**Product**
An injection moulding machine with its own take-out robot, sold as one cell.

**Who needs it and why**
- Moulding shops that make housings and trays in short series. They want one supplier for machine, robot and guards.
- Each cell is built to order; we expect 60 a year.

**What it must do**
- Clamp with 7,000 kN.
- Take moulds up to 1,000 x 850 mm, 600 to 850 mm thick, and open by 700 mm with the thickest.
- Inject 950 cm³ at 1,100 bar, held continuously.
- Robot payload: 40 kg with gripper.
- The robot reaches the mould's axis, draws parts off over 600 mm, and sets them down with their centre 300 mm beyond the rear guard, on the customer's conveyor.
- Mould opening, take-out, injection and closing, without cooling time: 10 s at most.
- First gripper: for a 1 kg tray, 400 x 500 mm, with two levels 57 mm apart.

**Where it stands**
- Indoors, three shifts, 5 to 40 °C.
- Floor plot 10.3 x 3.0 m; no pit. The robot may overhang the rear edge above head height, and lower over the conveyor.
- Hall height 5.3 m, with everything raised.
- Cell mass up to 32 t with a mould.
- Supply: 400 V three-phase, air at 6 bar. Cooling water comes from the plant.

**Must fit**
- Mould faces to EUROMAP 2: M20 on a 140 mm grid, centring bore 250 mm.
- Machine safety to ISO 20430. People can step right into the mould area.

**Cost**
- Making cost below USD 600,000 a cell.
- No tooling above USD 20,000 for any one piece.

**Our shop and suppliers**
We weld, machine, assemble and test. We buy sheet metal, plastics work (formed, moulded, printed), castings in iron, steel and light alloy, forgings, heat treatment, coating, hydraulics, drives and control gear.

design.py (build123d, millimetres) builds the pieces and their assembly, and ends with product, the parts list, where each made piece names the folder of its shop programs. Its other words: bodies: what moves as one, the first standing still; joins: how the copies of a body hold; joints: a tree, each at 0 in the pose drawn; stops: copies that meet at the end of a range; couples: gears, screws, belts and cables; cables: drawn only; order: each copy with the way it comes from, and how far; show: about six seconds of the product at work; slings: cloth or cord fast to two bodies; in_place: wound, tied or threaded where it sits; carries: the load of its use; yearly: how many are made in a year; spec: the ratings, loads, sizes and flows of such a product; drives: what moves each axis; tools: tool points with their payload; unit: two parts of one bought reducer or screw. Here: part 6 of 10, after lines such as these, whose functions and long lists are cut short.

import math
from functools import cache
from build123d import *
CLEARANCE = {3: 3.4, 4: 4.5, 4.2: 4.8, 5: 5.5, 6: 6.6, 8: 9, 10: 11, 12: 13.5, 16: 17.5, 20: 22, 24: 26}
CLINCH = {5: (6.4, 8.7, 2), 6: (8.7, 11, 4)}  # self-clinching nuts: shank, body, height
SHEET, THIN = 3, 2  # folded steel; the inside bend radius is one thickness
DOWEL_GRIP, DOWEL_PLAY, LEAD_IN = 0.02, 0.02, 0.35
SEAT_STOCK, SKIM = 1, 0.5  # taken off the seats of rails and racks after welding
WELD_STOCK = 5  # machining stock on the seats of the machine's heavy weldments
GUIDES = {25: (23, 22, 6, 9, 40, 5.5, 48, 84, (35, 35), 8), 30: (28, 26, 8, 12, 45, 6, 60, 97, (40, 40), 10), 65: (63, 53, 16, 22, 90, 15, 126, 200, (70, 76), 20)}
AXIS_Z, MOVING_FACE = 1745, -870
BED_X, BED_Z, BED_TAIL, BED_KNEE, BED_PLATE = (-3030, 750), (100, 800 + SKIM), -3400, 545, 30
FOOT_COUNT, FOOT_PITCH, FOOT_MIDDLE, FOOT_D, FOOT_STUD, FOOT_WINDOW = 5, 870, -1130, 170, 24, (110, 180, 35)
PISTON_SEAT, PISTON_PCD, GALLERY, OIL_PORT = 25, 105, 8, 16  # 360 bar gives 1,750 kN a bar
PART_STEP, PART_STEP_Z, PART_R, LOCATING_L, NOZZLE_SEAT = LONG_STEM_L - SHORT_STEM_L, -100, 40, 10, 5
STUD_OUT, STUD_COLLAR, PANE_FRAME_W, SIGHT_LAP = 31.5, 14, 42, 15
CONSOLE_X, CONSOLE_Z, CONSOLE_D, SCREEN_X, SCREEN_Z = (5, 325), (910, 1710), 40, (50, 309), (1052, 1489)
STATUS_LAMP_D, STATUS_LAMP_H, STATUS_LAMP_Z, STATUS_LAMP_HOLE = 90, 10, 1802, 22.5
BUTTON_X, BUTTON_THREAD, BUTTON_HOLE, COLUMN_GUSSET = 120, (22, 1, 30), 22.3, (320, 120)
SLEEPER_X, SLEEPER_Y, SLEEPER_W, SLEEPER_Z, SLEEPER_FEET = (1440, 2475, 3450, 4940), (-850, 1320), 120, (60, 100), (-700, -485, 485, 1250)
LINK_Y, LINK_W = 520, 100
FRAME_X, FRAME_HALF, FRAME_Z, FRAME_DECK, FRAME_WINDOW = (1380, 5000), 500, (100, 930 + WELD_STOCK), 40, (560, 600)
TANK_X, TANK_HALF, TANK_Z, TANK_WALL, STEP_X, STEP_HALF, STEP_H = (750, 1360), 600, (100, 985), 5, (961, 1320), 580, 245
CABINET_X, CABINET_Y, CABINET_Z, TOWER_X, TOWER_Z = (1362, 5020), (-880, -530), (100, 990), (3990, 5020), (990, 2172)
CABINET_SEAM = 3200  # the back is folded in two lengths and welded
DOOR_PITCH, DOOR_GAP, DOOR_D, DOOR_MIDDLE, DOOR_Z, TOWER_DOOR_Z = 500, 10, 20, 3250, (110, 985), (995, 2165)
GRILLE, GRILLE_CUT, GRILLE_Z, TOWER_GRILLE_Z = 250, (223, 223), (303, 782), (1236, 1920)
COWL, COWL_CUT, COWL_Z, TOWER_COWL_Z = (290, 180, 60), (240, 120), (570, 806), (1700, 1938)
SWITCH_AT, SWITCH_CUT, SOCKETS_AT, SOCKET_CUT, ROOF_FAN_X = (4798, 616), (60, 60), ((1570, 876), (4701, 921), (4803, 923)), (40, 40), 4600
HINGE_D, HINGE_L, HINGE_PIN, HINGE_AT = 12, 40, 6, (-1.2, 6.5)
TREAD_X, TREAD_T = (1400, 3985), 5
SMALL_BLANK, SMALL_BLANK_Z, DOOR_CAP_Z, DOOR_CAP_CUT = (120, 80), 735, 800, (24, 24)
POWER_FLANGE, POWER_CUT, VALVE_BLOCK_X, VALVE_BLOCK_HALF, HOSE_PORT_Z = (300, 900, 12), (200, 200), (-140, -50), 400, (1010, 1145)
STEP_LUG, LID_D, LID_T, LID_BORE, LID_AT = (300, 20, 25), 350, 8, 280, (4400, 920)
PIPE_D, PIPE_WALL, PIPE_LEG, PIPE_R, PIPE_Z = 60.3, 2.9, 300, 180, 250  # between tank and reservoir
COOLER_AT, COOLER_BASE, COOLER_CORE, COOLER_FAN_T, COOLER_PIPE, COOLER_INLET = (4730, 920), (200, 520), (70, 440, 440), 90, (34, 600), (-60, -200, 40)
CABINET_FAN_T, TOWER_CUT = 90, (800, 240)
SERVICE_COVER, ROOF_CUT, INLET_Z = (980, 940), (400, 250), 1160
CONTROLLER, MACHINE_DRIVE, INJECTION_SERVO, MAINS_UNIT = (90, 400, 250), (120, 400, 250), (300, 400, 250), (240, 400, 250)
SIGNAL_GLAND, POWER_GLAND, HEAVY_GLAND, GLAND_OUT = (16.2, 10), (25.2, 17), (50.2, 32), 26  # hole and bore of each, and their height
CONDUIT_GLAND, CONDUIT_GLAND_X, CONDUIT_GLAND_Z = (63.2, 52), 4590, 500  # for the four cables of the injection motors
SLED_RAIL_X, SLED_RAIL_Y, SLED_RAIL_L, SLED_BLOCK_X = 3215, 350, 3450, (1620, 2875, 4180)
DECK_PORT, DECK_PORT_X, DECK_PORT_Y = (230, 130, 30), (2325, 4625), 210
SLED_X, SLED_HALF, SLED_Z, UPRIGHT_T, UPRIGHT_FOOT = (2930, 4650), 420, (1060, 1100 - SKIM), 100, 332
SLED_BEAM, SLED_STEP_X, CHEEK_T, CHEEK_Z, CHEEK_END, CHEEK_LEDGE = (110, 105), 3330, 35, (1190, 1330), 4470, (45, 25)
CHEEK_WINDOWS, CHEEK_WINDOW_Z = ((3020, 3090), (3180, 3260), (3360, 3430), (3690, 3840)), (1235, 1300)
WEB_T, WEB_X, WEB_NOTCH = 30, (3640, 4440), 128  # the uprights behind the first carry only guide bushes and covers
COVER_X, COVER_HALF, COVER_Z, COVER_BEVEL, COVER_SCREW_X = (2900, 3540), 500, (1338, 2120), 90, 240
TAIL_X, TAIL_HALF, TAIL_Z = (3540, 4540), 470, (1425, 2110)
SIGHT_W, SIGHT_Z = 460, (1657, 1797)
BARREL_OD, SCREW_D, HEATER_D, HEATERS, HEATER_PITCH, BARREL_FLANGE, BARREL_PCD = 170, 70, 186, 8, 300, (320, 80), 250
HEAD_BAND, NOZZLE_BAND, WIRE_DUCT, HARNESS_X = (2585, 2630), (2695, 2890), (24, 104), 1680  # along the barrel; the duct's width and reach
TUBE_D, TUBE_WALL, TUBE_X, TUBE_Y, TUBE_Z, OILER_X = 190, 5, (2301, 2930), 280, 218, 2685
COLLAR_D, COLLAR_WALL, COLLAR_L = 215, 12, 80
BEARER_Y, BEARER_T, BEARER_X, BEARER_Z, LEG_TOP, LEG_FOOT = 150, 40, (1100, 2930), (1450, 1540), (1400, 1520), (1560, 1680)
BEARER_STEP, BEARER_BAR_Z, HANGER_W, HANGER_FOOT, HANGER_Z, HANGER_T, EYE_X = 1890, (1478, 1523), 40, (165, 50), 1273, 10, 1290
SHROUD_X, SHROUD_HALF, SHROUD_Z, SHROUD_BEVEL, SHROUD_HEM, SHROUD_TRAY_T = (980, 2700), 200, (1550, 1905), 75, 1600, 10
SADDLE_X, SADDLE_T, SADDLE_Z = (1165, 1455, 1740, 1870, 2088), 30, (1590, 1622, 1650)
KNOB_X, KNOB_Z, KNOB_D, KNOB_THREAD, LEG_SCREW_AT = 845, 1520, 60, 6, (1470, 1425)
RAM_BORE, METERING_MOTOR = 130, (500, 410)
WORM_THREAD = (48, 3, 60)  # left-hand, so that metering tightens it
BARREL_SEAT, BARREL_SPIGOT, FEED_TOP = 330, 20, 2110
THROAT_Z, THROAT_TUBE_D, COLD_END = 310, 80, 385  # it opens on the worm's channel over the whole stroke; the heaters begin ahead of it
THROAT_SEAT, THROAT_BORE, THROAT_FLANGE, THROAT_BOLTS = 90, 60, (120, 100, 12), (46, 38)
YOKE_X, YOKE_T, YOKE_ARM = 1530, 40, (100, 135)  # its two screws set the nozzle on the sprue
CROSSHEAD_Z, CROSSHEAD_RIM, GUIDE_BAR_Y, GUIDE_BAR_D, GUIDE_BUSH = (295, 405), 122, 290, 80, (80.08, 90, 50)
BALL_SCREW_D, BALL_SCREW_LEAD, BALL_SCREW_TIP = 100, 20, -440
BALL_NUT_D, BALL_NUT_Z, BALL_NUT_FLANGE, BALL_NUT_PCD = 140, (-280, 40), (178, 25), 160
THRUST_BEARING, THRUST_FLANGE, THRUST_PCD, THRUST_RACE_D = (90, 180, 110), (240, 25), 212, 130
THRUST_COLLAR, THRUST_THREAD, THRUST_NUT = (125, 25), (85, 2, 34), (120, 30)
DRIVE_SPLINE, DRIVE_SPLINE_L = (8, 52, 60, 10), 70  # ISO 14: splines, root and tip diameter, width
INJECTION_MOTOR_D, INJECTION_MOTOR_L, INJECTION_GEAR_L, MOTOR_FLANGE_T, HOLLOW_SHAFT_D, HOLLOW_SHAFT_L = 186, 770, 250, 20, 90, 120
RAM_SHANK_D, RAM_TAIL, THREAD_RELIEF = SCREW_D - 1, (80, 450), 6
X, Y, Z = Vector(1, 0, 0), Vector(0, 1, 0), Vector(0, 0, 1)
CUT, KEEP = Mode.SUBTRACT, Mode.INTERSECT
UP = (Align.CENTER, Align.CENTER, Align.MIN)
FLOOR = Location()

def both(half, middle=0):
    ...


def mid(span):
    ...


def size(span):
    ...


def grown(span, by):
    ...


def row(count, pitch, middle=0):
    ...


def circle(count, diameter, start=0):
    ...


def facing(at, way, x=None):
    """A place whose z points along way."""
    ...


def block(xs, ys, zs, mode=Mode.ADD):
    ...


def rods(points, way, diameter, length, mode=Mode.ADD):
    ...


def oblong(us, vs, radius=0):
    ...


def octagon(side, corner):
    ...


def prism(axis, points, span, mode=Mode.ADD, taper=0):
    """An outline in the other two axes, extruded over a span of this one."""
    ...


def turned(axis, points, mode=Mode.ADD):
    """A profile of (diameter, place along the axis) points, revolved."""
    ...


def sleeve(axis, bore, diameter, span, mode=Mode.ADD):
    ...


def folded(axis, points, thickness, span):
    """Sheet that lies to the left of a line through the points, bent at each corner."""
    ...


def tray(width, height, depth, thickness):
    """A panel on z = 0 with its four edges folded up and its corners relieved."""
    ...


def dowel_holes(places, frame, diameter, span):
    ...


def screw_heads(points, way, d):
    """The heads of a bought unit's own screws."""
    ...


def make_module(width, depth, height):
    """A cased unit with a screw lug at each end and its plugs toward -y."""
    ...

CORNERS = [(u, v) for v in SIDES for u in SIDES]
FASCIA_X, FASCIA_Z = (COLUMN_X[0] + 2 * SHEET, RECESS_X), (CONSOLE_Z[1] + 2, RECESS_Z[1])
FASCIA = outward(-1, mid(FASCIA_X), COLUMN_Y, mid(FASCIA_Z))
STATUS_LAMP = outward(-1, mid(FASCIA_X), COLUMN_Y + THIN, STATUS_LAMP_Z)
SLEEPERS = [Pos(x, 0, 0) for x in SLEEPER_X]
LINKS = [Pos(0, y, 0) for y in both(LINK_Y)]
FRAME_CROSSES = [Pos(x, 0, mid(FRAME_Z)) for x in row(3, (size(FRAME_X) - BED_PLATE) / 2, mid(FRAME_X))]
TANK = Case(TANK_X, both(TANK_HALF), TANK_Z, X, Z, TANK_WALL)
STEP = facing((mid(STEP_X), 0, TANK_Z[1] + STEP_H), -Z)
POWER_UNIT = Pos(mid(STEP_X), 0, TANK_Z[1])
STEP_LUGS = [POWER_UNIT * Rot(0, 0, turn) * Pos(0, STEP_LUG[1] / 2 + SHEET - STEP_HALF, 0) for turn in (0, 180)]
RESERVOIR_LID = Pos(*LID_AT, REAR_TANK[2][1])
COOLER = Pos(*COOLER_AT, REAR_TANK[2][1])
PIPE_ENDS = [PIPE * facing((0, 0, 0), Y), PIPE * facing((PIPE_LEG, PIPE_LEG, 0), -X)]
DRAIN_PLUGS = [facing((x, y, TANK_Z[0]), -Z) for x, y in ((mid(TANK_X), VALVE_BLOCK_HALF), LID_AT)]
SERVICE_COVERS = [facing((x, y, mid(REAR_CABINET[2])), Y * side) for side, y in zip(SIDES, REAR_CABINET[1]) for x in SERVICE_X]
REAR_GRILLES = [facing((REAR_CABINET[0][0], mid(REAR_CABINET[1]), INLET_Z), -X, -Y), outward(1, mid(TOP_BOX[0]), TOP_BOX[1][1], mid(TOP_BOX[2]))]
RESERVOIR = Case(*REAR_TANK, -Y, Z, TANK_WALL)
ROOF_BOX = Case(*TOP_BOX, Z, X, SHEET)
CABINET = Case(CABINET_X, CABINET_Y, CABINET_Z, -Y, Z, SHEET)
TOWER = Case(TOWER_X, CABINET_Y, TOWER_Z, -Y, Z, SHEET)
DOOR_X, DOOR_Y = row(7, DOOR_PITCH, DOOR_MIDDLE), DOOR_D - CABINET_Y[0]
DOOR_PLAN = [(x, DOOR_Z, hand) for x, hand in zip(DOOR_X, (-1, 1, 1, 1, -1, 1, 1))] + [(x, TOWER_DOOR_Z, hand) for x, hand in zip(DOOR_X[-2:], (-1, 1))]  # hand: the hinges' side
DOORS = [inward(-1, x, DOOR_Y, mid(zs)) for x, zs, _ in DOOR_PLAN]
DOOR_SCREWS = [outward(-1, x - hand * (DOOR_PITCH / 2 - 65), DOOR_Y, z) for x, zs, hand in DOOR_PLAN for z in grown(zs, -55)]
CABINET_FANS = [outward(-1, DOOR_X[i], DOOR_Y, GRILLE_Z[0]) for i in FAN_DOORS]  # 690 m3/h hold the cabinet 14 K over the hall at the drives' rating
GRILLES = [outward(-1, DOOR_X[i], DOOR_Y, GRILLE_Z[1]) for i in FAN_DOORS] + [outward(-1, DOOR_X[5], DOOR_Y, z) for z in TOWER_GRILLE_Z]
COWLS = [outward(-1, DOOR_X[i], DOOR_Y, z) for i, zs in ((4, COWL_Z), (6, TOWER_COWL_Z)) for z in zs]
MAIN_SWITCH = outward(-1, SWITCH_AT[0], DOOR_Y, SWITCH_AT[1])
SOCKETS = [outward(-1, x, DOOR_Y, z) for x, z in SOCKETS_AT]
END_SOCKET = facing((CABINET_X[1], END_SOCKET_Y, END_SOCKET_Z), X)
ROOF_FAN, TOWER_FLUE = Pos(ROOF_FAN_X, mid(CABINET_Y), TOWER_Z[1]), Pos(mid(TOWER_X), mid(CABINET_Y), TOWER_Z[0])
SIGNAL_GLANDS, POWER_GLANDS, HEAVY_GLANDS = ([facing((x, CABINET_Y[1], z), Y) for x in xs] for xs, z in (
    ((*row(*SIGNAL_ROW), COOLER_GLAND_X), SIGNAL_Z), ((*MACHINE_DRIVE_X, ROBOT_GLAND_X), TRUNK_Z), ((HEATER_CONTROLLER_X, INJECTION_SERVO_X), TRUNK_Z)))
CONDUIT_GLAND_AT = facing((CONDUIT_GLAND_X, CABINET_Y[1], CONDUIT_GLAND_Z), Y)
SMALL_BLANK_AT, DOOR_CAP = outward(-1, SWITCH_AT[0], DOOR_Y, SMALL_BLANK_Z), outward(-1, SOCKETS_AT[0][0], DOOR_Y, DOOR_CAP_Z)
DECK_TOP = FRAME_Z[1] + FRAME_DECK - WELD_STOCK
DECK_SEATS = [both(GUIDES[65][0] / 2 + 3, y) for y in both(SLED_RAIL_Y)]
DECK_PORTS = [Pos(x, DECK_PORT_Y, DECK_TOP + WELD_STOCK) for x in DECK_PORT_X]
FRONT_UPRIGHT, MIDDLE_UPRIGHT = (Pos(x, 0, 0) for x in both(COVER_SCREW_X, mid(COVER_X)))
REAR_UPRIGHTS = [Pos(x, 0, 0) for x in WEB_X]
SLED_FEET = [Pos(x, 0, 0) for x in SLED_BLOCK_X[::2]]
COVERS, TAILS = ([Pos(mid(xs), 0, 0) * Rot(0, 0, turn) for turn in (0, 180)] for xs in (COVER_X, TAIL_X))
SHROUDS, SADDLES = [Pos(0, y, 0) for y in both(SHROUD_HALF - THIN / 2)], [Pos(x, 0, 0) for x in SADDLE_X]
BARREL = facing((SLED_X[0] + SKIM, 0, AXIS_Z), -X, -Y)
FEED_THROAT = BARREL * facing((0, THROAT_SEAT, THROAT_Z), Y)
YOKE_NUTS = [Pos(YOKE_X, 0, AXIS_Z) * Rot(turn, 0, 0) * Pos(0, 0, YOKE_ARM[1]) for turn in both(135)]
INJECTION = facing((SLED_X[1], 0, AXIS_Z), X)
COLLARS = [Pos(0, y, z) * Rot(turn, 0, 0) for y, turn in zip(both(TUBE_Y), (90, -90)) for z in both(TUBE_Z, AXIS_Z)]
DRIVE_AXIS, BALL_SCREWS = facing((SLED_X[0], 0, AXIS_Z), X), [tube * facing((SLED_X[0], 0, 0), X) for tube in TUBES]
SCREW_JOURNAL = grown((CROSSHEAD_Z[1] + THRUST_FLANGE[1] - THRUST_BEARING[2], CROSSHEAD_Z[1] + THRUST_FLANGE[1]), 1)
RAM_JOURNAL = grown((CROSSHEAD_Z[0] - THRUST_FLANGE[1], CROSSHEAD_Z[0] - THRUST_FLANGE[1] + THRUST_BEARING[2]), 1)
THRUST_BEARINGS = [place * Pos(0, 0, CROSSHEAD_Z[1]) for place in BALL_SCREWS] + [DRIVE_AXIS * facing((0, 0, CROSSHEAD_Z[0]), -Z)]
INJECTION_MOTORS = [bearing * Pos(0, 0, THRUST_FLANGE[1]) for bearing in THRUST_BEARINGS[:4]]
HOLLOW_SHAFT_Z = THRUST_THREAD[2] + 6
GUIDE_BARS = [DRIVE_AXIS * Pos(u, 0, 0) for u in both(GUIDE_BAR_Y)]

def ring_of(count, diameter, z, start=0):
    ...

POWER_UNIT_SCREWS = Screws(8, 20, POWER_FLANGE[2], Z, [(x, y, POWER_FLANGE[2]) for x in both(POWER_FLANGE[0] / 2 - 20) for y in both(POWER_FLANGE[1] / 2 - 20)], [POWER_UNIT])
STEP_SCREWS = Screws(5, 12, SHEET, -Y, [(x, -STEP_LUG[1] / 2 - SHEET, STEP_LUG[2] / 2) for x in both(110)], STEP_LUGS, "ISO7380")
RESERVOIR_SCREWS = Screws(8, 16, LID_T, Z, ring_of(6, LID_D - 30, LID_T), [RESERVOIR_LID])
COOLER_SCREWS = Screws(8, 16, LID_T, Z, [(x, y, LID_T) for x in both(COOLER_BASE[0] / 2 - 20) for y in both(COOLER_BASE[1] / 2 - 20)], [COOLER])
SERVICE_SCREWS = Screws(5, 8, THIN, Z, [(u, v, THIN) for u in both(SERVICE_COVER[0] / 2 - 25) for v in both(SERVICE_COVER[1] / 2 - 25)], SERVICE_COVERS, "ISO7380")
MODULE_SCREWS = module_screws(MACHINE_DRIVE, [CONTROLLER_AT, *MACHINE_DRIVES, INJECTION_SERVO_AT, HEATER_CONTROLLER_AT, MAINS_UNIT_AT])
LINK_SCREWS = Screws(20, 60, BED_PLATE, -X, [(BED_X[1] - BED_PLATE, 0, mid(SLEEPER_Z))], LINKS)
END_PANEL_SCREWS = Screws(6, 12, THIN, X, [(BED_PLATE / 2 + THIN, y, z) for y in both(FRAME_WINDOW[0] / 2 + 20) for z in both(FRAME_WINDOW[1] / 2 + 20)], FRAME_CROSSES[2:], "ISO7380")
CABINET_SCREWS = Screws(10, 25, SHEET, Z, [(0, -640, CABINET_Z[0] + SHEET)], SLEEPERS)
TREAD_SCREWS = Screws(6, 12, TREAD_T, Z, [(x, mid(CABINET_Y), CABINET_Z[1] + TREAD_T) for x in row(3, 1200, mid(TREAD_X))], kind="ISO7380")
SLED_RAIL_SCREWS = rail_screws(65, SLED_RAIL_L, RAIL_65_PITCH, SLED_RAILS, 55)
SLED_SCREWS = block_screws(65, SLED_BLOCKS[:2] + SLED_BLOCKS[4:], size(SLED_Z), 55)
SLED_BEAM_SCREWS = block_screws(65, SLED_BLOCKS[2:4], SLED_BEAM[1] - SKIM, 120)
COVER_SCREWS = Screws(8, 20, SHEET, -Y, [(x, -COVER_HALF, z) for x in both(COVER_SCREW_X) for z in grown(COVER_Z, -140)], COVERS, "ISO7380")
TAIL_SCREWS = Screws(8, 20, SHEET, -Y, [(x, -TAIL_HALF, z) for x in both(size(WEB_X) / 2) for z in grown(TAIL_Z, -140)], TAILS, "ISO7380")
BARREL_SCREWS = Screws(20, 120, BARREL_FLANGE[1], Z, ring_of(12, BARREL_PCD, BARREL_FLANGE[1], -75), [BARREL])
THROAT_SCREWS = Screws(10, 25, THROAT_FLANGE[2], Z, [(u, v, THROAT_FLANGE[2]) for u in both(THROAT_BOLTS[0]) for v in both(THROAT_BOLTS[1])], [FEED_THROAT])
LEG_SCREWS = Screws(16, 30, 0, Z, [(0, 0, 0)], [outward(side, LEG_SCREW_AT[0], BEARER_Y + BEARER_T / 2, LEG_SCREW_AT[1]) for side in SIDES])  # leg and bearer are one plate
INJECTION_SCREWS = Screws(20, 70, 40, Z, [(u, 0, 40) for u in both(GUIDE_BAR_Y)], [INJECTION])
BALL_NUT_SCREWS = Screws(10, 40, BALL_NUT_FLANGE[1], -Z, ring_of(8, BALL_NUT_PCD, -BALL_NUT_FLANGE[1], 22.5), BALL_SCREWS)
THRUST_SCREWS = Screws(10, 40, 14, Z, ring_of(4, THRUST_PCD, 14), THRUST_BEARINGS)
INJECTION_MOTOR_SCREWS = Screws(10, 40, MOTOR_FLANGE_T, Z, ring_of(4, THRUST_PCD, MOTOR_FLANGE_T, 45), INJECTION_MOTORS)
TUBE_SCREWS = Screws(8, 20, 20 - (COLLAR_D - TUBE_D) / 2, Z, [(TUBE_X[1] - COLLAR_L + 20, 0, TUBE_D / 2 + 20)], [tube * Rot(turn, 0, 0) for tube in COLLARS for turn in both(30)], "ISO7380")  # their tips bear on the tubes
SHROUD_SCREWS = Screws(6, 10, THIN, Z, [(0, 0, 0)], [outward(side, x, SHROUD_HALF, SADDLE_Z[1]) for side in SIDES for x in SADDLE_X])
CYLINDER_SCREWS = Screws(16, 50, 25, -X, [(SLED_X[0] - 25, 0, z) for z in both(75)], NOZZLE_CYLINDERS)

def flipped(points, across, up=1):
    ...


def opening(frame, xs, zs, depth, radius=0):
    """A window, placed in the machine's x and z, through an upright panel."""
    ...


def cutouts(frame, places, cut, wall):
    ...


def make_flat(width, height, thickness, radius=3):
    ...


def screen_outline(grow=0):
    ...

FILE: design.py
def make_screen():
    with BuildPart() as screen:
        prism("Z", screen_outline(0), (CONSOLE_D - 3, CONSOLE_D + 1))
    return screen.part


@cache
def make_stop_button():
    d, _, length = BUTTON_THREAD
    with BuildPart() as button:
        turned("Z", [(0, -length), (d, -length), (d, 0), (60, 0), (60, 2), (29, 2), (29, 22), (40, 25), (40, 39, 8), (0, 39)])
    return button.part


@cache
def make_reset_button():
    d, _, length = BUTTON_THREAD
    with BuildPart() as button:
        turned("Z", [(0, -length), (d, -length), (d, 0), (28, 0), (28, 6, 2), (d, 6), (d, 5), (0, 5)])
    return button.part


def make_fascia():
    with BuildPart() as fascia:
        add(make_flat(size(FASCIA_X), size(FASCIA_Z), THIN))
        dowel_holes([STATUS_LAMP], FASCIA, STATUS_LAMP_HOLE, (-THIN, 0))
    return fascia.part


def make_status_lamp():
    shank = STATUS_LAMP_HOLE - 0.3
    with BuildPart() as lamp:
        turned("Z", [(0, -25), (shank - 2, -25), (shank - 2, -THIN - 8), (shank + 1.3, -THIN - 1), (shank + 1.3, -THIN), (shank, -THIN), (shank, 0), (STATUS_LAMP_D, 0),
                     (STATUS_LAMP_D, STATUS_LAMP_H / 2, 2), (STATUS_LAMP_D - 14, STATUS_LAMP_H / 2), (STATUS_LAMP_D - 30, STATUS_LAMP_H, 10), (0, STATUS_LAMP_H)])
    return lamp.part


def make_beacon_base():
    with BuildPart() as base:
        turned("Z", [(0, -10), (12, -10), (12, 0), (66, 0), (66, 90), (0, 90)])
    return base.part


def make_beacon_lens():
    with BuildPart() as lens:
        turned("Z", [(0, 90), (70, 90), (70, 172, 14), (0, 172)])
    return lens.part


# ---------------------------------------------------------------- base of the injection side, tanks and cabinets

@cache
def make_sleeper():
    with BuildPart() as sleeper:
        block(both(SLEEPER_W / 2), SLEEPER_Y, SLEEPER_Z)
        rods([(0, y, SLEEPER_Z[0]) for y in SLEEPER_FEET], Z, FOOT_STUD, size(SLEEPER_Z), CUT)
        CABINET_SCREWS.tap(SLEEPERS[0], size(SLEEPER_Z))
    return sleeper.part


@cache
def make_link():
    with BuildPart() as link:
        block((BED_X[1], SLEEPER_X[0] - SLEEPER_W / 2), both(LINK_W / 2), SLEEPER_Z)
        LINK_SCREWS.tap(LINKS[0])
    return link.part


@cache
def make_frame_side():
    with BuildPart() as side:
        block(FRAME_X, both(BED_PLATE / 2), FRAME_Z)
        for x in row(4, size(FRAME_X) / 4, mid(FRAME_X)):
            prism("Y", oblong(both(300, x), grown(FRAME_Z, -170), 80), both(BED_PLATE / 2), CUT)
    return side.part


@cache
def make_frame_cross():
    with BuildPart() as cross:
        Box(BED_PLATE, 2 * (FRAME_HALF - BED_PLATE), size(FRAME_Z))
        prism("X", oblong(both(FRAME_WINDOW[0] / 2), both(FRAME_WINDOW[1] / 2), 40), both(BED_PLATE / 2), CUT)
        END_PANEL_SCREWS.tap(FRAME_CROSSES[2], BED_PLATE)
    return cross.part


def make_end_panel():
    with BuildPart() as panel:
        prism("X", oblong(both(FRAME_WINDOW[0] / 2 + 40), both(FRAME_WINDOW[1] / 2 + 40), 5), (BED_PLATE / 2, BED_PLATE / 2 + THIN))
        END_PANEL_SCREWS.clear(FRAME_CROSSES[2])
    return panel.part


def make_deck_blank():
    with BuildPart() as blank:
        block(FRAME_X, both(FRAME_HALF), (FRAME_Z[1], DECK_TOP + WELD_STOCK))
        for x, y, top in (port.position for port in DECK_PORTS):
            prism("Z", oblong(both(DECK_PORT[0] / 2, x), both(DECK_PORT[1] / 2, y), DECK_PORT[2]), (FRAME_Z[1], top), CUT)
    return blank.part


def make_deck():
    with BuildPart() as deck:
        add(make_deck_blank())
        for seat in DECK_SEATS:
            block(FRAME_X, seat, (DECK_TOP, DECK_TOP + WELD_STOCK), CUT)
        SLED_RAIL_SCREWS.tap(FLOOR, FRAME_DECK)
    return deck.part


def channel(across, leg, wall, along):
    folded("Y", [(-across / 2, leg), (-across / 2, 0), (across / 2, 0), (across / 2, leg)], wall, both(along / 2))


def make_inner_shell(case):
    leg, half, corner = case.depth - case.wall, case.along / 2 - case.wall, case.wall + 0.5
    with BuildPart() as shell:  # its legs butt on the outer shell and follow its bends, so that the weld runs all round
        channel(case.across, leg, case.wall, 2 * half)
        prism("X", [(-half, 0), (half, 0), (half, leg, corner), (-half, leg, corner)], both(case.across / 2), KEEP)
    return shell.part


def make_outer_shell(case):
    with BuildPart() as shell:
        channel(case.along, case.depth, case.wall, case.across)
    return shell.part


def make_tank_shell():
    with BuildPart() as shell:
        add(make_inner_shell(TANK))
        cutouts(TANK.inner, [POWER_UNIT], POWER_CUT, TANK_WALL)
        dowel_holes(DRAIN_PLUGS[:1], TANK.inner, OIL_PORT, (-TANK_WALL, 0))
        POWER_UNIT_SCREWS.tap(TANK.inner, TANK_WALL)
    return shell.part


def make_reservoir_shell():
    with BuildPart() as shell:
        add(make_inner_shell(RESERVOIR))
        dowel_holes([RESERVOIR_LID], RESERVOIR.inner, LID_BORE, (-TANK_WALL, 0))
        dowel_holes(DRAIN_PLUGS[1:], RESERVOIR.inner, OIL_PORT, (-TANK_WALL, 0))
        dowel_holes([COOLER], RESERVOIR.inner, COOLER_PIPE[0] + 6, (-TANK_WALL, 0))
        for screws in (RESERVOIR_SCREWS, COOLER_SCREWS):
            screws.tap(RESERVOIR.inner, TANK_WALL)
    return shell.part


def make_piped_shell(case, end):
    with BuildPart() as shell:
        add(make_outer_shell(case))
        dowel_holes([PIPE_ENDS[end]], case.outer, PIPE_D - 2 * PIPE_WALL, (-TANK_WALL, 0))
    return shell.part


def make_balance_pipe():
    with BuildPart() as pipe:
        with BuildLine() as path:
            FilletPolyline((0, 0), (0, PIPE_LEG), (PIPE_LEG, PIPE_LEG), radius=PIPE_R)
        with BuildSketch(Plane.XZ):
            Circle(PIPE_D / 2)
            Circle(PIPE_D / 2 - PIPE_WALL, mode=CUT)
        sweep(path=path.line)
    return pipe.part


def fan_wheel(diameter, span):
    """Cuts the way for the air through a housing, and sets seven blades in it round the motor."""
    sleeve("Z", diameter / 3, diameter, span, CUT)
    with PolarLocations(diameter / 3, 7):
        with Locations(Pos(0, 0, mid(span)) * Rot(35, 0, 0)):
            Box(diameter / 3 + 4, diameter / 5, 1.5)


def make_oil_cooler():
    (depth, width, height), (pipe_d, pipe_l) = COOLER_CORE, COOLER_PIPE
    with BuildPart() as fan:
        prism("Z", octagon(width - 40, 80), (0, COOLER_FAN_T))
        fan_wheel(width - 70, (0, COOLER_FAN_T))
    with BuildPart() as cooler:
        add(make_flat(*COOLER_BASE, LID_T))
        block(both(depth / 2), both(width / 2), (LID_T, height))
        with Locations(*[(0, y, height / 2) for y in row(15, 24)]):
            Box(depth, 14, height - 120, mode=CUT)  # between the oil ways
        add(facing((depth / 2, 0, height / 2), X) * fan.part)
        rods([COOLER_INLET], X, pipe_d, -COOLER_INLET[0] - depth / 2)
        sleeve("Z", pipe_d - 4, pipe_d, (-pipe_l, 0))  # it ends under the oil
        COOLER_SCREWS.clear(COOLER)
    return cooler.part


def make_reservoir_lid():
    with BuildPart() as lid:
        turned("Z", [(0, 0), (LID_D, 0), (LID_D, LID_T), (50, LID_T), (50, 35), (80, 35), (80, 70, 8), (0, 70)])
        RESERVOIR_SCREWS.clear(RESERVOIR_LID)
    return lid.part


@cache
def make_drain_plug():
    with BuildPart() as plug:
        prism("Z", circle(6, 25.4), (0, 9))
        rods([(0, 0, 0)], -Z, OIL_PORT, 10)
    return plug.part


def make_power_unit():
    width, length, thick = POWER_FLANGE
    with BuildPart() as unit:
        prism("Z", oblong(both(width / 2), both(length / 2), 10), (0, thick))
        block(VALVE_BLOCK_X, both(VALVE_BLOCK_HALF), (thick, 165))
        prism("Y", oblong((-30, 140), (thick, 185), 20), (-350, 150))  # motor
        turned("Z", [(0, 0), (160, 0), (160, -250), (60, -250), (60, -750), (0, -750)])  # pump and suction pipe
        rods([(55, 300, thick)], Z, 80, 70)  # filler and breather
        POWER_UNIT_SCREWS.clear(POWER_UNIT)
    return unit.part


def make_rear_shell(case, outer):
    """A shell of the drive cabinet or its roof box: air comes in low at the end, and leaves by the roof box."""
    frame = case.outer if outer else case.inner
    with BuildPart() as shell:
        add(make_outer_shell(case) if outer else make_inner_shell(case))
        for places, cut in ((SERVICE_COVERS, [side - 100 for side in SERVICE_COVER]), (REAR_GRILLES, GRILLE_CUT), ([ROOF_BOX.inner], ROOF_CUT)):
            cutouts(frame, places, cut, SHEET)
        SERVICE_SCREWS.tap(frame, SHEET)
    return shell.part


@cache
def make_service_cover():
    with BuildPart() as cover:
        add(make_flat(*SERVICE_COVER, THIN))
        SERVICE_SCREWS.clear(SERVICE_COVERS[0])
    return cover.part


@cache
def make_step_lug():
    with BuildPart() as lug:
        Box(*STEP_LUG, align=UP)
        STEP_SCREWS.tap(STEP_LUGS[0], STEP_LUG[1])
    return lug.part


def make_step_box():
    with BuildPart() as step:
        tray(size(STEP_X), 2 * STEP_HALF, STEP_H, SHEET)
        cutouts(STEP, [facing((STEP_X[0], 0, mid(HOSE_PORT_Z)), -X)], (2 * VALVE_BLOCK_HALF, size(HOSE_PORT_Z)), SHEET)
        STEP_SCREWS.clear(STEP)
    return step.part


def make_mains_unit():
    with BuildPart() as unit:
        add(make_module(*MAINS_UNIT))
        rods([(0, 0, 0)], Z, 12, DOOR_Y + CABINET_Y[1] - SHEET)  # shaft to the handle on the door
    return unit.part


def make_cabinet_back(end):
    with BuildPart() as back:
        add(make_inner_shell(CABINET))
        CABINET_SCREWS.clear(CABINET.inner)
        for screws in (TREAD_SCREWS, MODULE_SCREWS):
            screws.clinch(CABINET.inner)
        for places, (hole, _) in ((SIGNAL_GLANDS, SIGNAL_GLAND), (POWER_GLANDS, POWER_GLAND), (HEAVY_GLANDS, HEAVY_GLAND), ([CONDUIT_GLAND_AT], CONDUIT_GLAND)):
            dowel_holes(places, CABINET.inner, hole, (-SHEET, 0))
        cutouts(CABINET.inner, [TOWER_FLUE], TOWER_CUT, SHEET)
        split(bisect_by=Plane(CABINET.inner.inverse() * facing((CABINET_SEAM, 0, 0), X)), keep=Keep.TOP if end else Keep.BOTTOM)
    return back.part


def make_tower_back():
    with BuildPart() as back:
        add(make_inner_shell(TOWER))
        cutouts(TOWER.inner, [ROOF_FAN], GRILLE_CUT, SHEET)
        cutouts(TOWER.inner, [TOWER_FLUE], TOWER_CUT, SHEET)
    return back.part


def make_door_frame(case, first, last):
    with BuildPart() as frame:
        add(make_outer_shell(case))
        for x, zs, _ in DOOR_PLAN[first:last]:
            opening(case.outer, both(DOOR_PITCH / 2 - 30, x), grown(zs, -80), SHEET, 10)
        with Locations(*[case.outer.inverse() * place for place in DOOR_SCREWS[2 * first:2 * last]]):
            Cylinder(CLINCH[6][0] / 2, 4 * DOOR_D, mode=CUT)
        cutouts(case.outer, [END_SOCKET], SWITCH_CUT, SHEET)
    return frame.part


@cache
def make_door(number):
    with BuildPart() as door:
        tray(DOOR_PITCH - DOOR_GAP, size(DOOR_PLAN[number][1]), DOOR_D, THIN)
        for places, cut in ((GRILLES + CABINET_FANS, GRILLE_CUT), (COWLS, COWL_CUT), ([MAIN_SWITCH], SWITCH_CUT), (SOCKETS, SOCKET_CUT), ([DOOR_CAP], DOOR_CAP_CUT)):
            cutouts(DOORS[number], places, cut, THIN)
        with Locations(*[DOORS[number].inverse() * place for place in DOOR_SCREWS]):
            Cylinder(CLEARANCE[10] / 2, 2 * THIN, mode=CUT)
    return door.part


@cache
def make_door_screw():
    with BuildPart() as fastener:
        turned("Z", [(0, -DOOR_D - 8), (6, -DOOR_D - 8), (6, -DOOR_D), (10, -DOOR_D), (10, 0), (22, 0), (22, 5, 2), (0, 5)])
        block(both(1.5), both(8), (2, 5), CUT)
    return fastener.part


@cache
def make_hinge():
    (x, z), post = HINGE_AT, (0.8, 4.6)
    with BuildPart() as hinge:
        block(post, both(HINGE_L / 2), (-DOOR_D, z))
        block(post, both(75), (-DOOR_D, 2 - DOOR_D))  # its foot on the frame
        rods([(x, -HINGE_L / 2, z)], Y, HINGE_D, HINGE_L)
        block(both(HINGE_D), both(HINGE_L / 4), (-1, z + HINGE_D), CUT)
        rods([(x, -HINGE_L / 2, z)], Y, HINGE_PIN, HINGE_L)
    return hinge.part


@cache
def make_hinge_leaf():
    (x, z), half = HINGE_AT, HINGE_L / 4 - 0.2
    with BuildPart() as leaf:
        block((-22, x), both(half), (0, 3))
        rods([(x, -half, z)], Y, HINGE_D, 2 * half)
        rods([(x, -half, z)], Y, HINGE_PIN + 0.1, 2 * half, CUT)
    return leaf.part

def snap_collar(cut, sheet):
    """The springy collar that holds a fitting in its cut-out."""
    xs, ys = both(cut[0] / 2 - 0.2), both(cut[1] / 2 - 0.2)
    block(xs, ys, (-14, 0))
    block(grown(xs, 0.7), both(10), (-sheet - 1.5, -sheet - 0.1))
    block(grown(xs, -1.8), grown(ys, -1.8), (-14, 0), CUT)


@cache
def make_grille(sheet=THIN):
    with BuildPart() as grille:
        snap_collar(GRILLE_CUT, sheet)
        prism("Z", oblong(both(GRILLE / 2), both(GRILLE / 2), 5), (0, 10))
        for y in row(10, 21):
            prism("X", [(y, 0), (y + 7, 0), (y - 1, 10), (y - 12, 10)], both(105), CUT)  # louvres
    return grille.part


@cache
def make_cabinet_fan():
    half, span = GRILLE_CUT[0] / 2 - 0.2, (-CABINET_FAN_T, -14)
    with BuildPart() as fan:
        block(both(half), both(half), span)
        fan_wheel(GRILLE_CUT[0] - 20, span)
        add(make_grille())
    return fan.part


@cache
def make_snap_gland(hole, bore):
    neck, barb = hole - 0.2, -SHEET - 0.1
    with BuildPart() as gland:
        turned("Z", [(bore, -10), (neck - 1, -10), (hole + 0.8, barb - 1), (hole + 0.8, barb), (neck, barb), (neck, 0), (hole + 6, 0), (hole + 6, 5), (neck, 5), (neck, 8),
                     (hole + 5, 8), (hole + 5, GLAND_OUT - 6), (neck, GLAND_OUT), (bore, GLAND_OUT)])
        for turn in (0, 90):  # four springy legs
            with Locations(Pos(0, 0, -10) * Rot(0, 0, turn)):
                Box(2 * hole, 2, 10, align=UP, mode=CUT)
    return gland.part


@cache
def make_cowl():
    width, height, depth = COWL
    with BuildPart() as cowl:
        snap_collar(COWL_CUT, THIN)
        prism("X", [(-height / 2, 0), (height / 2, 0), (height / 2 - 8, depth, 6), (-height / 2, depth)], both(width / 2))
        block(both(width / 2 - 3), (-height / 2, height / 2 - 14), (3, depth - 3), CUT)
        block(both(COWL_CUT[0] / 2 - 2), both(COWL_CUT[1] / 2 - 2), (0, 3), CUT)
    return cowl.part


def make_switch_plate():
    with BuildPart() as plate:
        snap_collar(SWITCH_CUT, THIN)
        prism("Z", oblong(both(56), both(56), 6), (0, 20))
    return plate.part


def make_end_socket():
    with BuildPart() as socket:
        snap_collar(SWITCH_CUT, SHEET)
        prism("Z", oblong(both(40), both(40), 6), (0, 8))
        turned("Z", [(0, 8), (62, 8), (62, 60), (72, 60), (72, 80, 4), (0, 80)])
    return socket.part


def make_switch_knob():
    with BuildPart() as knob:
        rods([(0, 0, 20)], Z, 80, 12)
        prism("Z", oblong(both(10), both(40), 8), (32, 55))
    return knob.part


@cache
def make_socket():
    with BuildPart() as socket:
        snap_collar(SOCKET_CUT, THIN)
        prism("Z", oblong(both(25), both(25), 4), (0, 8))
        rods([(0, 0, 8)], Z, 44, 16)
    return socket.part


def make_door_cap():
    with BuildPart() as cap:
        snap_collar(DOOR_CAP_CUT, THIN)
        turned("Z", [(0, 0), (36, 0), (36, 8, 3), (0, 8)])
    return cap.part


def make_roof_fan():
    with BuildPart() as fan:
        snap_collar(GRILLE_CUT, SHEET)
        prism("Z", oblong((-135, 210), both(135), 8), (0, 28))
        prism("Z", oblong((-135, 90), both(135), 8), (28, 60))
        block((-105, 85), both(105), (0, 55), CUT)
        block((-105, 85), (0, 135), (10, 55), CUT)  # the air leaves toward the machine
    return fan.part


def make_tread():
    with BuildPart() as tread:
        block(TREAD_X, (-DOOR_Y, CABINET_Y[1]), (CABINET_Z[1], CABINET_Z[1] + TREAD_T))
        TREAD_SCREWS.clear(FLOOR)
    return tread.part


# ---------------------------------------------------------------- injection unit

def make_sled():
    with BuildPart() as sled:
        block((SLED_X[0], SLED_STEP_X), both(SLED_HALF), SLED_Z)
    return sled.part


@cache
def make_sled_foot():
    with BuildPart() as foot:
        block(both(GUIDES[65][7] / 2), both(SLED_HALF), SLED_Z)
        SLED_SCREWS.clear(SLED_FEET[0])
    return foot.part


def make_sled_beam():
    with BuildPart() as beam:
        block((SLED_X[0] - SLED_BEAM[0], SLED_X[0]), both(SLED_HALF), (SLED_Z[0], SLED_Z[0] + SLED_BEAM[1] - SKIM))
        SLED_BEAM_SCREWS.clear(FLOOR)
    return beam.part


@cache
def make_cheek():
    (heel, toe), sole, (arch, top) = both(GUIDES[65][7] / 2, SLED_BLOCK_X[2]), SLED_Z[1], CHEEK_Z
    with BuildPart() as cheek:  # it bridges from the sled to the rear foot
        prism("Y", [(SLED_X[0], sole), (SLED_STEP_X, sole), (SLED_STEP_X, arch, 25), (heel, arch, 25), (heel, sole), (toe, sole), (CHEEK_END, arch), (CHEEK_END, top), (SLED_X[0], top)], both(CHEEK_T / 2))
        for xs in CHEEK_WINDOWS:
            prism("Y", oblong(xs, CHEEK_WINDOW_Z, 8), both(CHEEK_T / 2), CUT)
    return cheek.part


@cache
def make_cheek_ledge():
    with BuildPart() as ledge:
        block((SLED_X[0], SLED_BLOCK_X[2] - GUIDES[65][7] / 2), both(CHEEK_LEDGE[0] / 2), (CHEEK_Z[0], CHEEK_Z[0] + CHEEK_LEDGE[1]))
    return ledge.part


def make_front_upright_blank(stock=0):
    """It stands on the sled and fills the cover's mouth; its bores are smaller by the stock."""
    y, low, top = COVER_HALF - SHEET, COVER_Z[0] + 10, COVER_Z[1] - 10
    right = [(UPRIGHT_FOOT, SLED_Z[1]), (UPRIGHT_FOOT, low, 20), (y, low + COVER_BEVEL + 10), (y, top - COVER_BEVEL), (y - COVER_BEVEL, top)]
    with BuildPart() as blank:
        prism("X", right + flipped(right, -1), both(UPRIGHT_T / 2))
        rods([(-UPRIGHT_T / 2, 0, AXIS_Z)], X, RAM_BORE - stock, UPRIGHT_T, CUT)
        rods([(-UPRIGHT_T / 2, u * TUBE_Y, AXIS_Z + v * TUBE_Z) for u, v in CORNERS], X, BALL_NUT_D - stock, UPRIGHT_T, CUT)
    return blank.part


def make_web_blank(half, zs, stock=0):
    """An upright between the cheeks, for a cover of this half width and height. The four motors travel through its notches."""
    y, (stem, post), band = half - SHEET, both(WEB_NOTCH, TUBE_Y), TUBE_Z - WEB_NOTCH
    low, top, floor = zs[0] + COVER_BEVEL + 20, zs[1] - COVER_BEVEL - 10, AXIS_Z - TUBE_Z - WEB_NOTCH
    right = [(UPRIGHT_FOOT, CHEEK_Z[0]), (UPRIGHT_FOOT, CHEEK_Z[1]), (stem, floor, 40), (stem, AXIS_Z - band, 60), (post, AXIS_Z - band, 60), (post, low), (y, low),
             (y, top), (post, top), (post, AXIS_Z + band, 60), (stem, AXIS_Z + band, 60), (stem, top, 20)]
    with BuildPart() as blank:
        prism("X", right + flipped(right, -1), both(WEB_T / 2))
        rods([(-WEB_T / 2, 0, AXIS_Z)], X, RAM_BORE, WEB_T, CUT)
        rods([(-WEB_T / 2, u, AXIS_Z) for u in both(GUIDE_BAR_Y)], X, GUIDE_BUSH[1] - stock, WEB_T, CUT)
    return blank.part


def make_front_upright():
    with BuildPart() as plate:
        add(make_front_upright_blank())
        block(both(SKIM, -UPRIGHT_T / 2), both(BARREL_SEAT / 2), both(BARREL_SEAT / 2, AXIS_Z), CUT)
        for screws in (COVER_SCREWS, BARREL_SCREWS, CYLINDER_SCREWS, BALL_NUT_SCREWS):
            screws.tap(FRONT_UPRIGHT)
    return plate.part


def make_middle_upright():
    with BuildPart() as plate:
        add(make_web_blank(COVER_HALF, COVER_Z))
        COVER_SCREWS.tap(MIDDLE_UPRIGHT)
    return plate.part


@cache
def make_rear_upright():
    with BuildPart() as plate:
        add(make_web_blank(TAIL_HALF, TAIL_Z))
        TAIL_SCREWS.tap(REAR_UPRIGHTS[1])
    return plate.part


def cover_half(xs, half, zs):
    folded("X", [(0, zs[1]), (COVER_BEVEL - half, zs[1]), (-half, zs[1] - COVER_BEVEL), (-half, zs[0] + COVER_BEVEL), (COVER_BEVEL - half, zs[0])], SHEET, both(size(xs) / 2))


@cache
def make_cover():
    with BuildPart() as cover:
        cover_half(COVER_X, COVER_HALF, COVER_Z)
        prism("Y", oblong(both(SIGHT_W / 2 - SIGHT_LAP), grown(SIGHT_Z, -SIGHT_LAP), 8), (-COVER_HALF, SHEET - COVER_HALF), CUT)
        COVER_SCREWS.clear(COVERS[0])
    return cover.part


@cache
def make_tail_cover():
    with BuildPart() as cover:
        cover_half(TAIL_X, TAIL_HALF, TAIL_Z)
        TAIL_SCREWS.clear(TAILS[0])
    return cover.part


def heater_band(d, span):
    outer = d + HEATER_D - BARREL_OD
    return [(d, span[0]), (outer, span[0]), (outer, span[1]), (d, span[1])]


def make_barrel():
    (flange, thick), (duct_w, duct_reach) = BARREL_FLANGE, WIRE_DUCT
    tip, spigot = BARREL.position.X + NOZZLE_SEAT, RAM_BORE - 0.06
    first, *others = [both(125, z) for z in row(HEATERS, HEATER_PITCH, 1400)]
    bands = [corner for span in ((COLD_END, first[1]), *others, HEAD_BAND) for corner in heater_band(BARREL_OD, span)]
    with BuildPart() as barrel:
        turned("Z", [(SCREW_D, -BARREL_SPIGOT), (spigot, -BARREL_SPIGOT), (spigot, 0), (flange, 0), (flange, thick), (BARREL_OD, thick), *bands,
                     (BARREL_OD, tip - 300), (70, tip - 250), *heater_band(70, NOZZLE_BAND), (70, tip - 30), (25, tip), (8, tip), (8, tip - 280), (SCREW_D, tip - 340)])
        block(both(duct_w / 2), (-duct_reach, -SCREW_D), (COLD_END, HEAD_BAND[1]))  # the leads of bands and thermocouples lie in it
        block(both(THROAT_FLANGE[0] / 2), (SCREW_D / 2 + 5, THROAT_SEAT), both(THROAT_FLANGE[1] / 2, THROAT_Z))
        rods([(0, 0, THROAT_Z)], Y, THROAT_BORE, BARREL_OD, CUT)
        THROAT_SCREWS.tap(BARREL)
        BARREL_SCREWS.clear(BARREL)
    return barrel.part


def make_feed_throat():
    top, spigot = FEED_TOP - AXIS_Z - THROAT_SEAT, THROAT_BORE - 0.1
    with BuildPart() as throat:
        turned("Z", [(0, -10), (spigot - 2, -10), (spigot, -9), (spigot, 0), (THROAT_TUBE_D, 0), (THROAT_TUBE_D, top), (0, top)])
        add(make_flat(*THROAT_FLANGE))
        prism("Z", oblong(both(110), (-190, 240), 8), (top - 60, top))  # slide gate, drawn shut
        rods([(0, 0, -30)], Z, 48, top, CUT)
        THROAT_SCREWS.clear(FEED_THROAT, top)  # screws and key pass on each side of the slide
    return throat.part


def make_yoke():
    (inner, outer), lean, low = YOKE_ARM, math.sqrt(0.5), SHROUD_Z[0] - AXIS_Z
    right = [(45, low), (45, 45 - outer / lean), ((outer + 25) * lean, (25 - outer) * lean), ((inner + 25) * lean, (25 - inner) * lean)]
    with BuildPart() as yoke:
        prism("X", [(y, AXIS_Z + z) for y, z in (*right, (0, -inner / lean), *[(-y, z) for y, z in right[::-1]])], both(YOKE_T / 2, YOKE_X))
        dowel_holes(YOKE_NUTS, FLOOR, 20, (inner - outer, 0))
    return yoke.part


@cache
def make_yoke_screw():
    with BuildPart() as fastener:
        prism("Z", circle(6, 34.6), (0, 12.5))
        turned("Z", [(0, -70), (18.8, -70), (20, -69.4), (20, 0), (0, 0)])
    return fastener.part


def make_plasticising_screw():
    with BuildPart() as worm:
        turned("Z", [(0, 0), (SCREW_D - 0.2, 0), (SCREW_D - 0.2, 100), (50, 110), (62, 2300), (SCREW_D - 0.2, 2310), (SCREW_D - 0.2, 2400), (0, 2480)])
        rods([(0, 0, 0)], Z, WORM_THREAD[0], WORM_THREAD[2] + 10, CUT)
    return worm.part


def spline_outline(play=0):
    count, root, tip, width = DRIVE_SPLINE
    flank = [Vector(math.sqrt((d + play) ** 2 - width ** 2) / 2, (width + play) / 2) for d in (tip, root)]
    tooth = [Vector(point.X, -point.Y) for point in flank[::-1]] + flank
    return [tuple(point.rotate(Axis.Z, 360 * i / count))[:2] for i in range(count) for point in tooth]


def make_crosshead_blank(stock=0):
    with BuildPart() as blank:
        prism("Z", oblong(both(TUBE_Y + CROSSHEAD_RIM), both(TUBE_Z + CROSSHEAD_RIM), CROSSHEAD_RIM), CROSSHEAD_Z)
        dowel_holes([DRIVE_AXIS, *BALL_SCREWS], DRIVE_AXIS, THRUST_BEARING[1] - stock, CROSSHEAD_Z)
        dowel_holes(GUIDE_BARS, DRIVE_AXIS, GUIDE_BAR_D - 3 * DOWEL_GRIP - stock, CROSSHEAD_Z)
    return blank.part


def make_crosshead():
    with BuildPart() as crosshead:
        add(make_crosshead_blank())
        THRUST_SCREWS.tap(DRIVE_AXIS)
    return crosshead.part


@cache
def make_guide_bar():
    with BuildPart() as bar:
        rods([(0, 0, CROSSHEAD_Z[0])], Z, GUIDE_BAR_D, size(SLED_X) - CROSSHEAD_Z[0])
        INJECTION_SCREWS.tap(GUIDE_BARS[0])
    return bar.part


@cache
def make_thrust_ring(outer):
    """A flanged axial-radial roller bearing; the flange's seat is on z = 0."""
    (bore, diameter, width), (flange, top), play = THRUST_BEARING, THRUST_FLANGE, 0.05 * outer
    low, race = top - width, THRUST_RACE_D + 2 * play
    near, far = both(20 + play, top - width / 2)
    track = [(race, far), (race + 25, far), (race + 25, near), (race, near)]
    with BuildPart() as ring:
        if outer:
            turned("Z", [(race, low), (diameter - 2, low), (diameter, low + 1), (diameter, 0), (flange, 0), (flange, top), (race, top), *track])
            THRUST_SCREWS.clear(THRUST_BEARINGS[0], top - THRUST_SCREWS.grip)
            INJECTION_MOTOR_SCREWS.tap(THRUST_BEARINGS[0], top)
        else:
            turned("Z", [(race, low - 1), (bore, low - 1, 1.5), (bore, top + 1, 1.5), (race, top + 1), *track])
    return ring.part


@cache
def make_ball_screw():
    (near, far), (collar, thick), (d, _, length), journal = SCREW_JOURNAL, THRUST_COLLAR, THRUST_THREAD, THRUST_BEARING[0]
    with BuildPart() as spindle:
        turned("Z", [(0, BALL_SCREW_TIP), (BALL_SCREW_D, BALL_SCREW_TIP, 3), (BALL_SCREW_D, near - thick), (collar, near - thick), (collar, near), (journal, near),
                     (journal, far - 4), (d, far - 2), (d, far + length - 1), (d - 2, far + length), (0, far + length)])
        prism("Z", spline_outline(), (far + length, far + length + DRIVE_SPLINE_L))
    return spindle.part


@cache
def make_ball_nut():
    (tip, pilot), (flange, thick), bore, diameter, port = BALL_NUT_Z, BALL_NUT_FLANGE, BALL_SCREW_D + 0.2, BALL_NUT_D - 0.06, OILER_X - SLED_X[0]
    with BuildPart() as nut:
        turned("Z", [(bore, tip), (diameter, tip), (diameter, -thick), (flange, -thick), (flange, 0), (diameter, 0), (diameter, pilot - 1), (diameter - 2, pilot), (bore, pilot)])
        rods([(0, diameter / 2 - 5, port)], Y, 24, (TUBE_D - diameter) / 2 - 3)  # the lubricator's outlet seats on this port
        rods([(0, 0, port)], Y, 4, TUBE_D / 2, CUT)
        BALL_NUT_SCREWS.clear(BALL_SCREWS[0])
    return nut.part


def hollow_shaft(start, play=0, mode=Mode.ADD):
    diameter, end = HOLLOW_SHAFT_D + 2 * play, start + HOLLOW_SHAFT_L
    turned("Z", [(0, start), (diameter, start), (diameter, end - 30 - play), (diameter + 30, end - 30 - play), (diameter + 30, end + play), (0, end + play)], mode)


@cache
def make_hollow_shaft():
    with BuildPart() as shaft:
        hollow_shaft(0)
        prism("Z", spline_outline(0.08), (0, DRIVE_SPLINE_L), CUT)
    return shaft.part


@cache
def make_injection_motor():
    flange, body, gear, end = THRUST_FLANGE[0], INJECTION_MOTOR_D, INJECTION_GEAR_L, INJECTION_MOTOR_L
    with BuildPart() as motor:
        turned("Z", [(0, 0), (flange, 0), (flange, MOTOR_FLANGE_T), (body, MOTOR_FLANGE_T), (body, gear), (body - 30, gear), (body - 30, gear + 25), (body, gear + 25),
                     (body, end - 50, 8), (body - 60, end - 50), (body - 60, end, 8), (0, end)])
        rods([(0, 0, 0)], Z, THRUST_RACE_D + 10, HOLLOW_SHAFT_Z, CUT)
        hollow_shaft(HOLLOW_SHAFT_Z, 0.05, CUT)
        INJECTION_MOTOR_SCREWS.clear(INJECTION_MOTORS[0])
    return motor.part


def make_metering_motor():
    side, length = METERING_MOTOR
    with BuildPart() as motor:
        prism("Z", oblong(both(side / 2), both(side / 2), 20), (0, 40))
        prism("Z", oblong(both(GUIDE_BAR_Y + GUIDE_BAR_D / 2 + 10), both(GUIDE_BAR_D), 20), (0, 40))
        prism("Z", octagon(side, 110), (40, length - 70))
        prism("Z", octagon(side - 60, 90), (length - 70, length))
        screw_heads(ring_of(8, side - 130, length, 22.5), Z, 16)
        hollow_shaft(0, 0.05, CUT)
        INJECTION_SCREWS.clear(INJECTION)
    return motor.part


def make_injection_ram_blank():
    (near, far), (collar, thick), (d, pitch, length), journal = RAM_JOURNAL, THRUST_COLLAR, THRUST_THREAD, THRUST_BEARING[0]
    (stud_d, stud_pitch, stud_l), (tail, end), relief = WORM_THREAD, RAM_TAIL, THREAD_RELIEF
    with BuildPart() as blank:
        turned("Z", [(0, SKIM - stud_l), (stud_d - 4, SKIM - stud_l), (stud_d, SKIM - stud_l + 2), (stud_d, SKIM), (RAM_SHANK_D, SKIM), (RAM_SHANK_D, near - 2 * thick), (collar, near - thick),
                     (collar, near), (journal, near), (journal, far - 5), (d, far - 3), (d, far + length - 2), (tail, far + length), (tail, end - 1), (tail - 2, end), (0, end)])
        sleeve("Z", stud_d - 1.5 * stud_pitch, stud_d, (SKIM - relief, SKIM), CUT)
        sleeve("Z", d - 1.5 * pitch, d, (far - 3, far - 3 + relief), CUT)
        rods([(0, 0, end)], -Z, DRIVE_SPLINE[1] - 2, DRIVE_SPLINE_L + 15, CUT)
    return blank.part


def make_injection_ram():
    with BuildPart() as ram:  # it turns in the crosshead, and both turns and pushes the worm
        add(make_injection_ram_blank())
        prism("Z", spline_outline(0.08), (RAM_TAIL[1] - DRIVE_SPLINE_L, RAM_TAIL[1]), CUT)
    return ram.part


def make_metering_shaft():
    with BuildPart() as shaft:  # it floats between the floors of its two sockets
        prism("Z", spline_outline(), grown((RAM_TAIL[1], size(SLED_X)), DRIVE_SPLINE_L - 0.2))
    return shaft.part


@cache
def make_tube():
    with BuildPart() as tube:
        sleeve("X", TUBE_D - 2 * TUBE_WALL, TUBE_D, TUBE_X)
        rods([(OILER_X, 0, TUBE_D / 2)], -Z, 10, 2 * TUBE_WALL, CUT)
    return tube.part


@cache
def make_tube_cap():
    with BuildPart() as cap:
        rods([(TUBE_X[0], 0, 0)], -X, TUBE_D, SHEET)
    return cap.part


@cache
def make_tube_collar():
    with BuildPart() as collar:
        sleeve("X", COLLAR_D - 2 * COLLAR_WALL, COLLAR_D, (TUBE_X[1] - COLLAR_L, TUBE_X[1]))
        TUBE_SCREWS.tap(COLLARS[0], COLLAR_WALL + 1)
    return collar.part


@cache
def make_oiler():
    with BuildPart() as oiler:
        turned("Z", [(0, -8), (10, -8), (10, 0), (26, 0), (26, 40), (66, 55), (66, 105, 10), (0, 105)])
    return oiler.part


@cache
def make_bearer():
    (left, right), (low, top), (under, over), (near, far) = BEARER_X, BEARER_Z, BEARER_BAR_Z, both(SADDLE_T, SADDLE_X[-1])
    with BuildPart() as bearer:
        prism("Y", [(left, low), (LEG_TOP[0], low, 15), (LEG_FOOT[0], SLED_Z[1]), (LEG_FOOT[1], SLED_Z[1]), (LEG_TOP[1], low, 15), (BEARER_STEP, low), (BEARER_STEP, under, 10), (right, under),
                    (right, over), (far, over, 8), (far, SHROUD_Z[0]), (near, SHROUD_Z[0]), (near, over, 8), (BEARER_STEP, over, 8), (BEARER_STEP, top), (left, top)], both(BEARER_T / 2))
        rods([(LEG_SCREW_AT[0], -BEARER_T / 2, LEG_SCREW_AT[1])], Y, LEG_SCREWS.d, BEARER_T, CUT)
        rods([(EYE_X, 0, top)], -Z, 16, 30, CUT)
    return bearer.part


def make_hanger():
    (left, right), (length, height), face = both(HANGER_W / 2, SADDLE_X[-1]), HANGER_FOOT, -BEARER_Y - BEARER_T / 2
    with BuildPart() as hanger:
        prism("Y", [(left, HANGER_Z, 8), (left + length, HANGER_Z, 8), (left + length, HANGER_Z + height, 8), (right, HANGER_Z + height, 8), (right, BEARER_BAR_Z[1]), (left, BEARER_BAR_Z[1])], (face - HANGER_T, face))
    return hanger.part


@cache
def make_eye_bolt():
    with BuildPart() as bolt:  # DIN 580 M16
        turned("Z", [(0, -27), (14, -27), (16, -26), (16, 0), (35, 0), (35, 6), (24, 13), (0, 13)])
        with Locations(facing((0, 0, 32), Y)):
            Torus(24.5, 7)
    return bolt.part


@cache
def make_saddle():
    (inner, outer), (under, over, top), half = both(BEARER_T / 2, BEARER_Y), SADDLE_Z, SHROUD_HALF - THIN
    right = [(inner, under, 10), (inner, SHROUD_Z[0]), (outer, SHROUD_Z[0]), (outer, under - 10, 10), (half, SHROUD_HEM), (half, top), (outer - 10, top), (inner, over, 10)]
    with BuildPart() as saddle:  # it holds both sides of the shroud
        prism("X", right + flipped(right, -1), both(SADDLE_T / 2))
        SHROUD_SCREWS.tap(SADDLES[0])
    return saddle.part
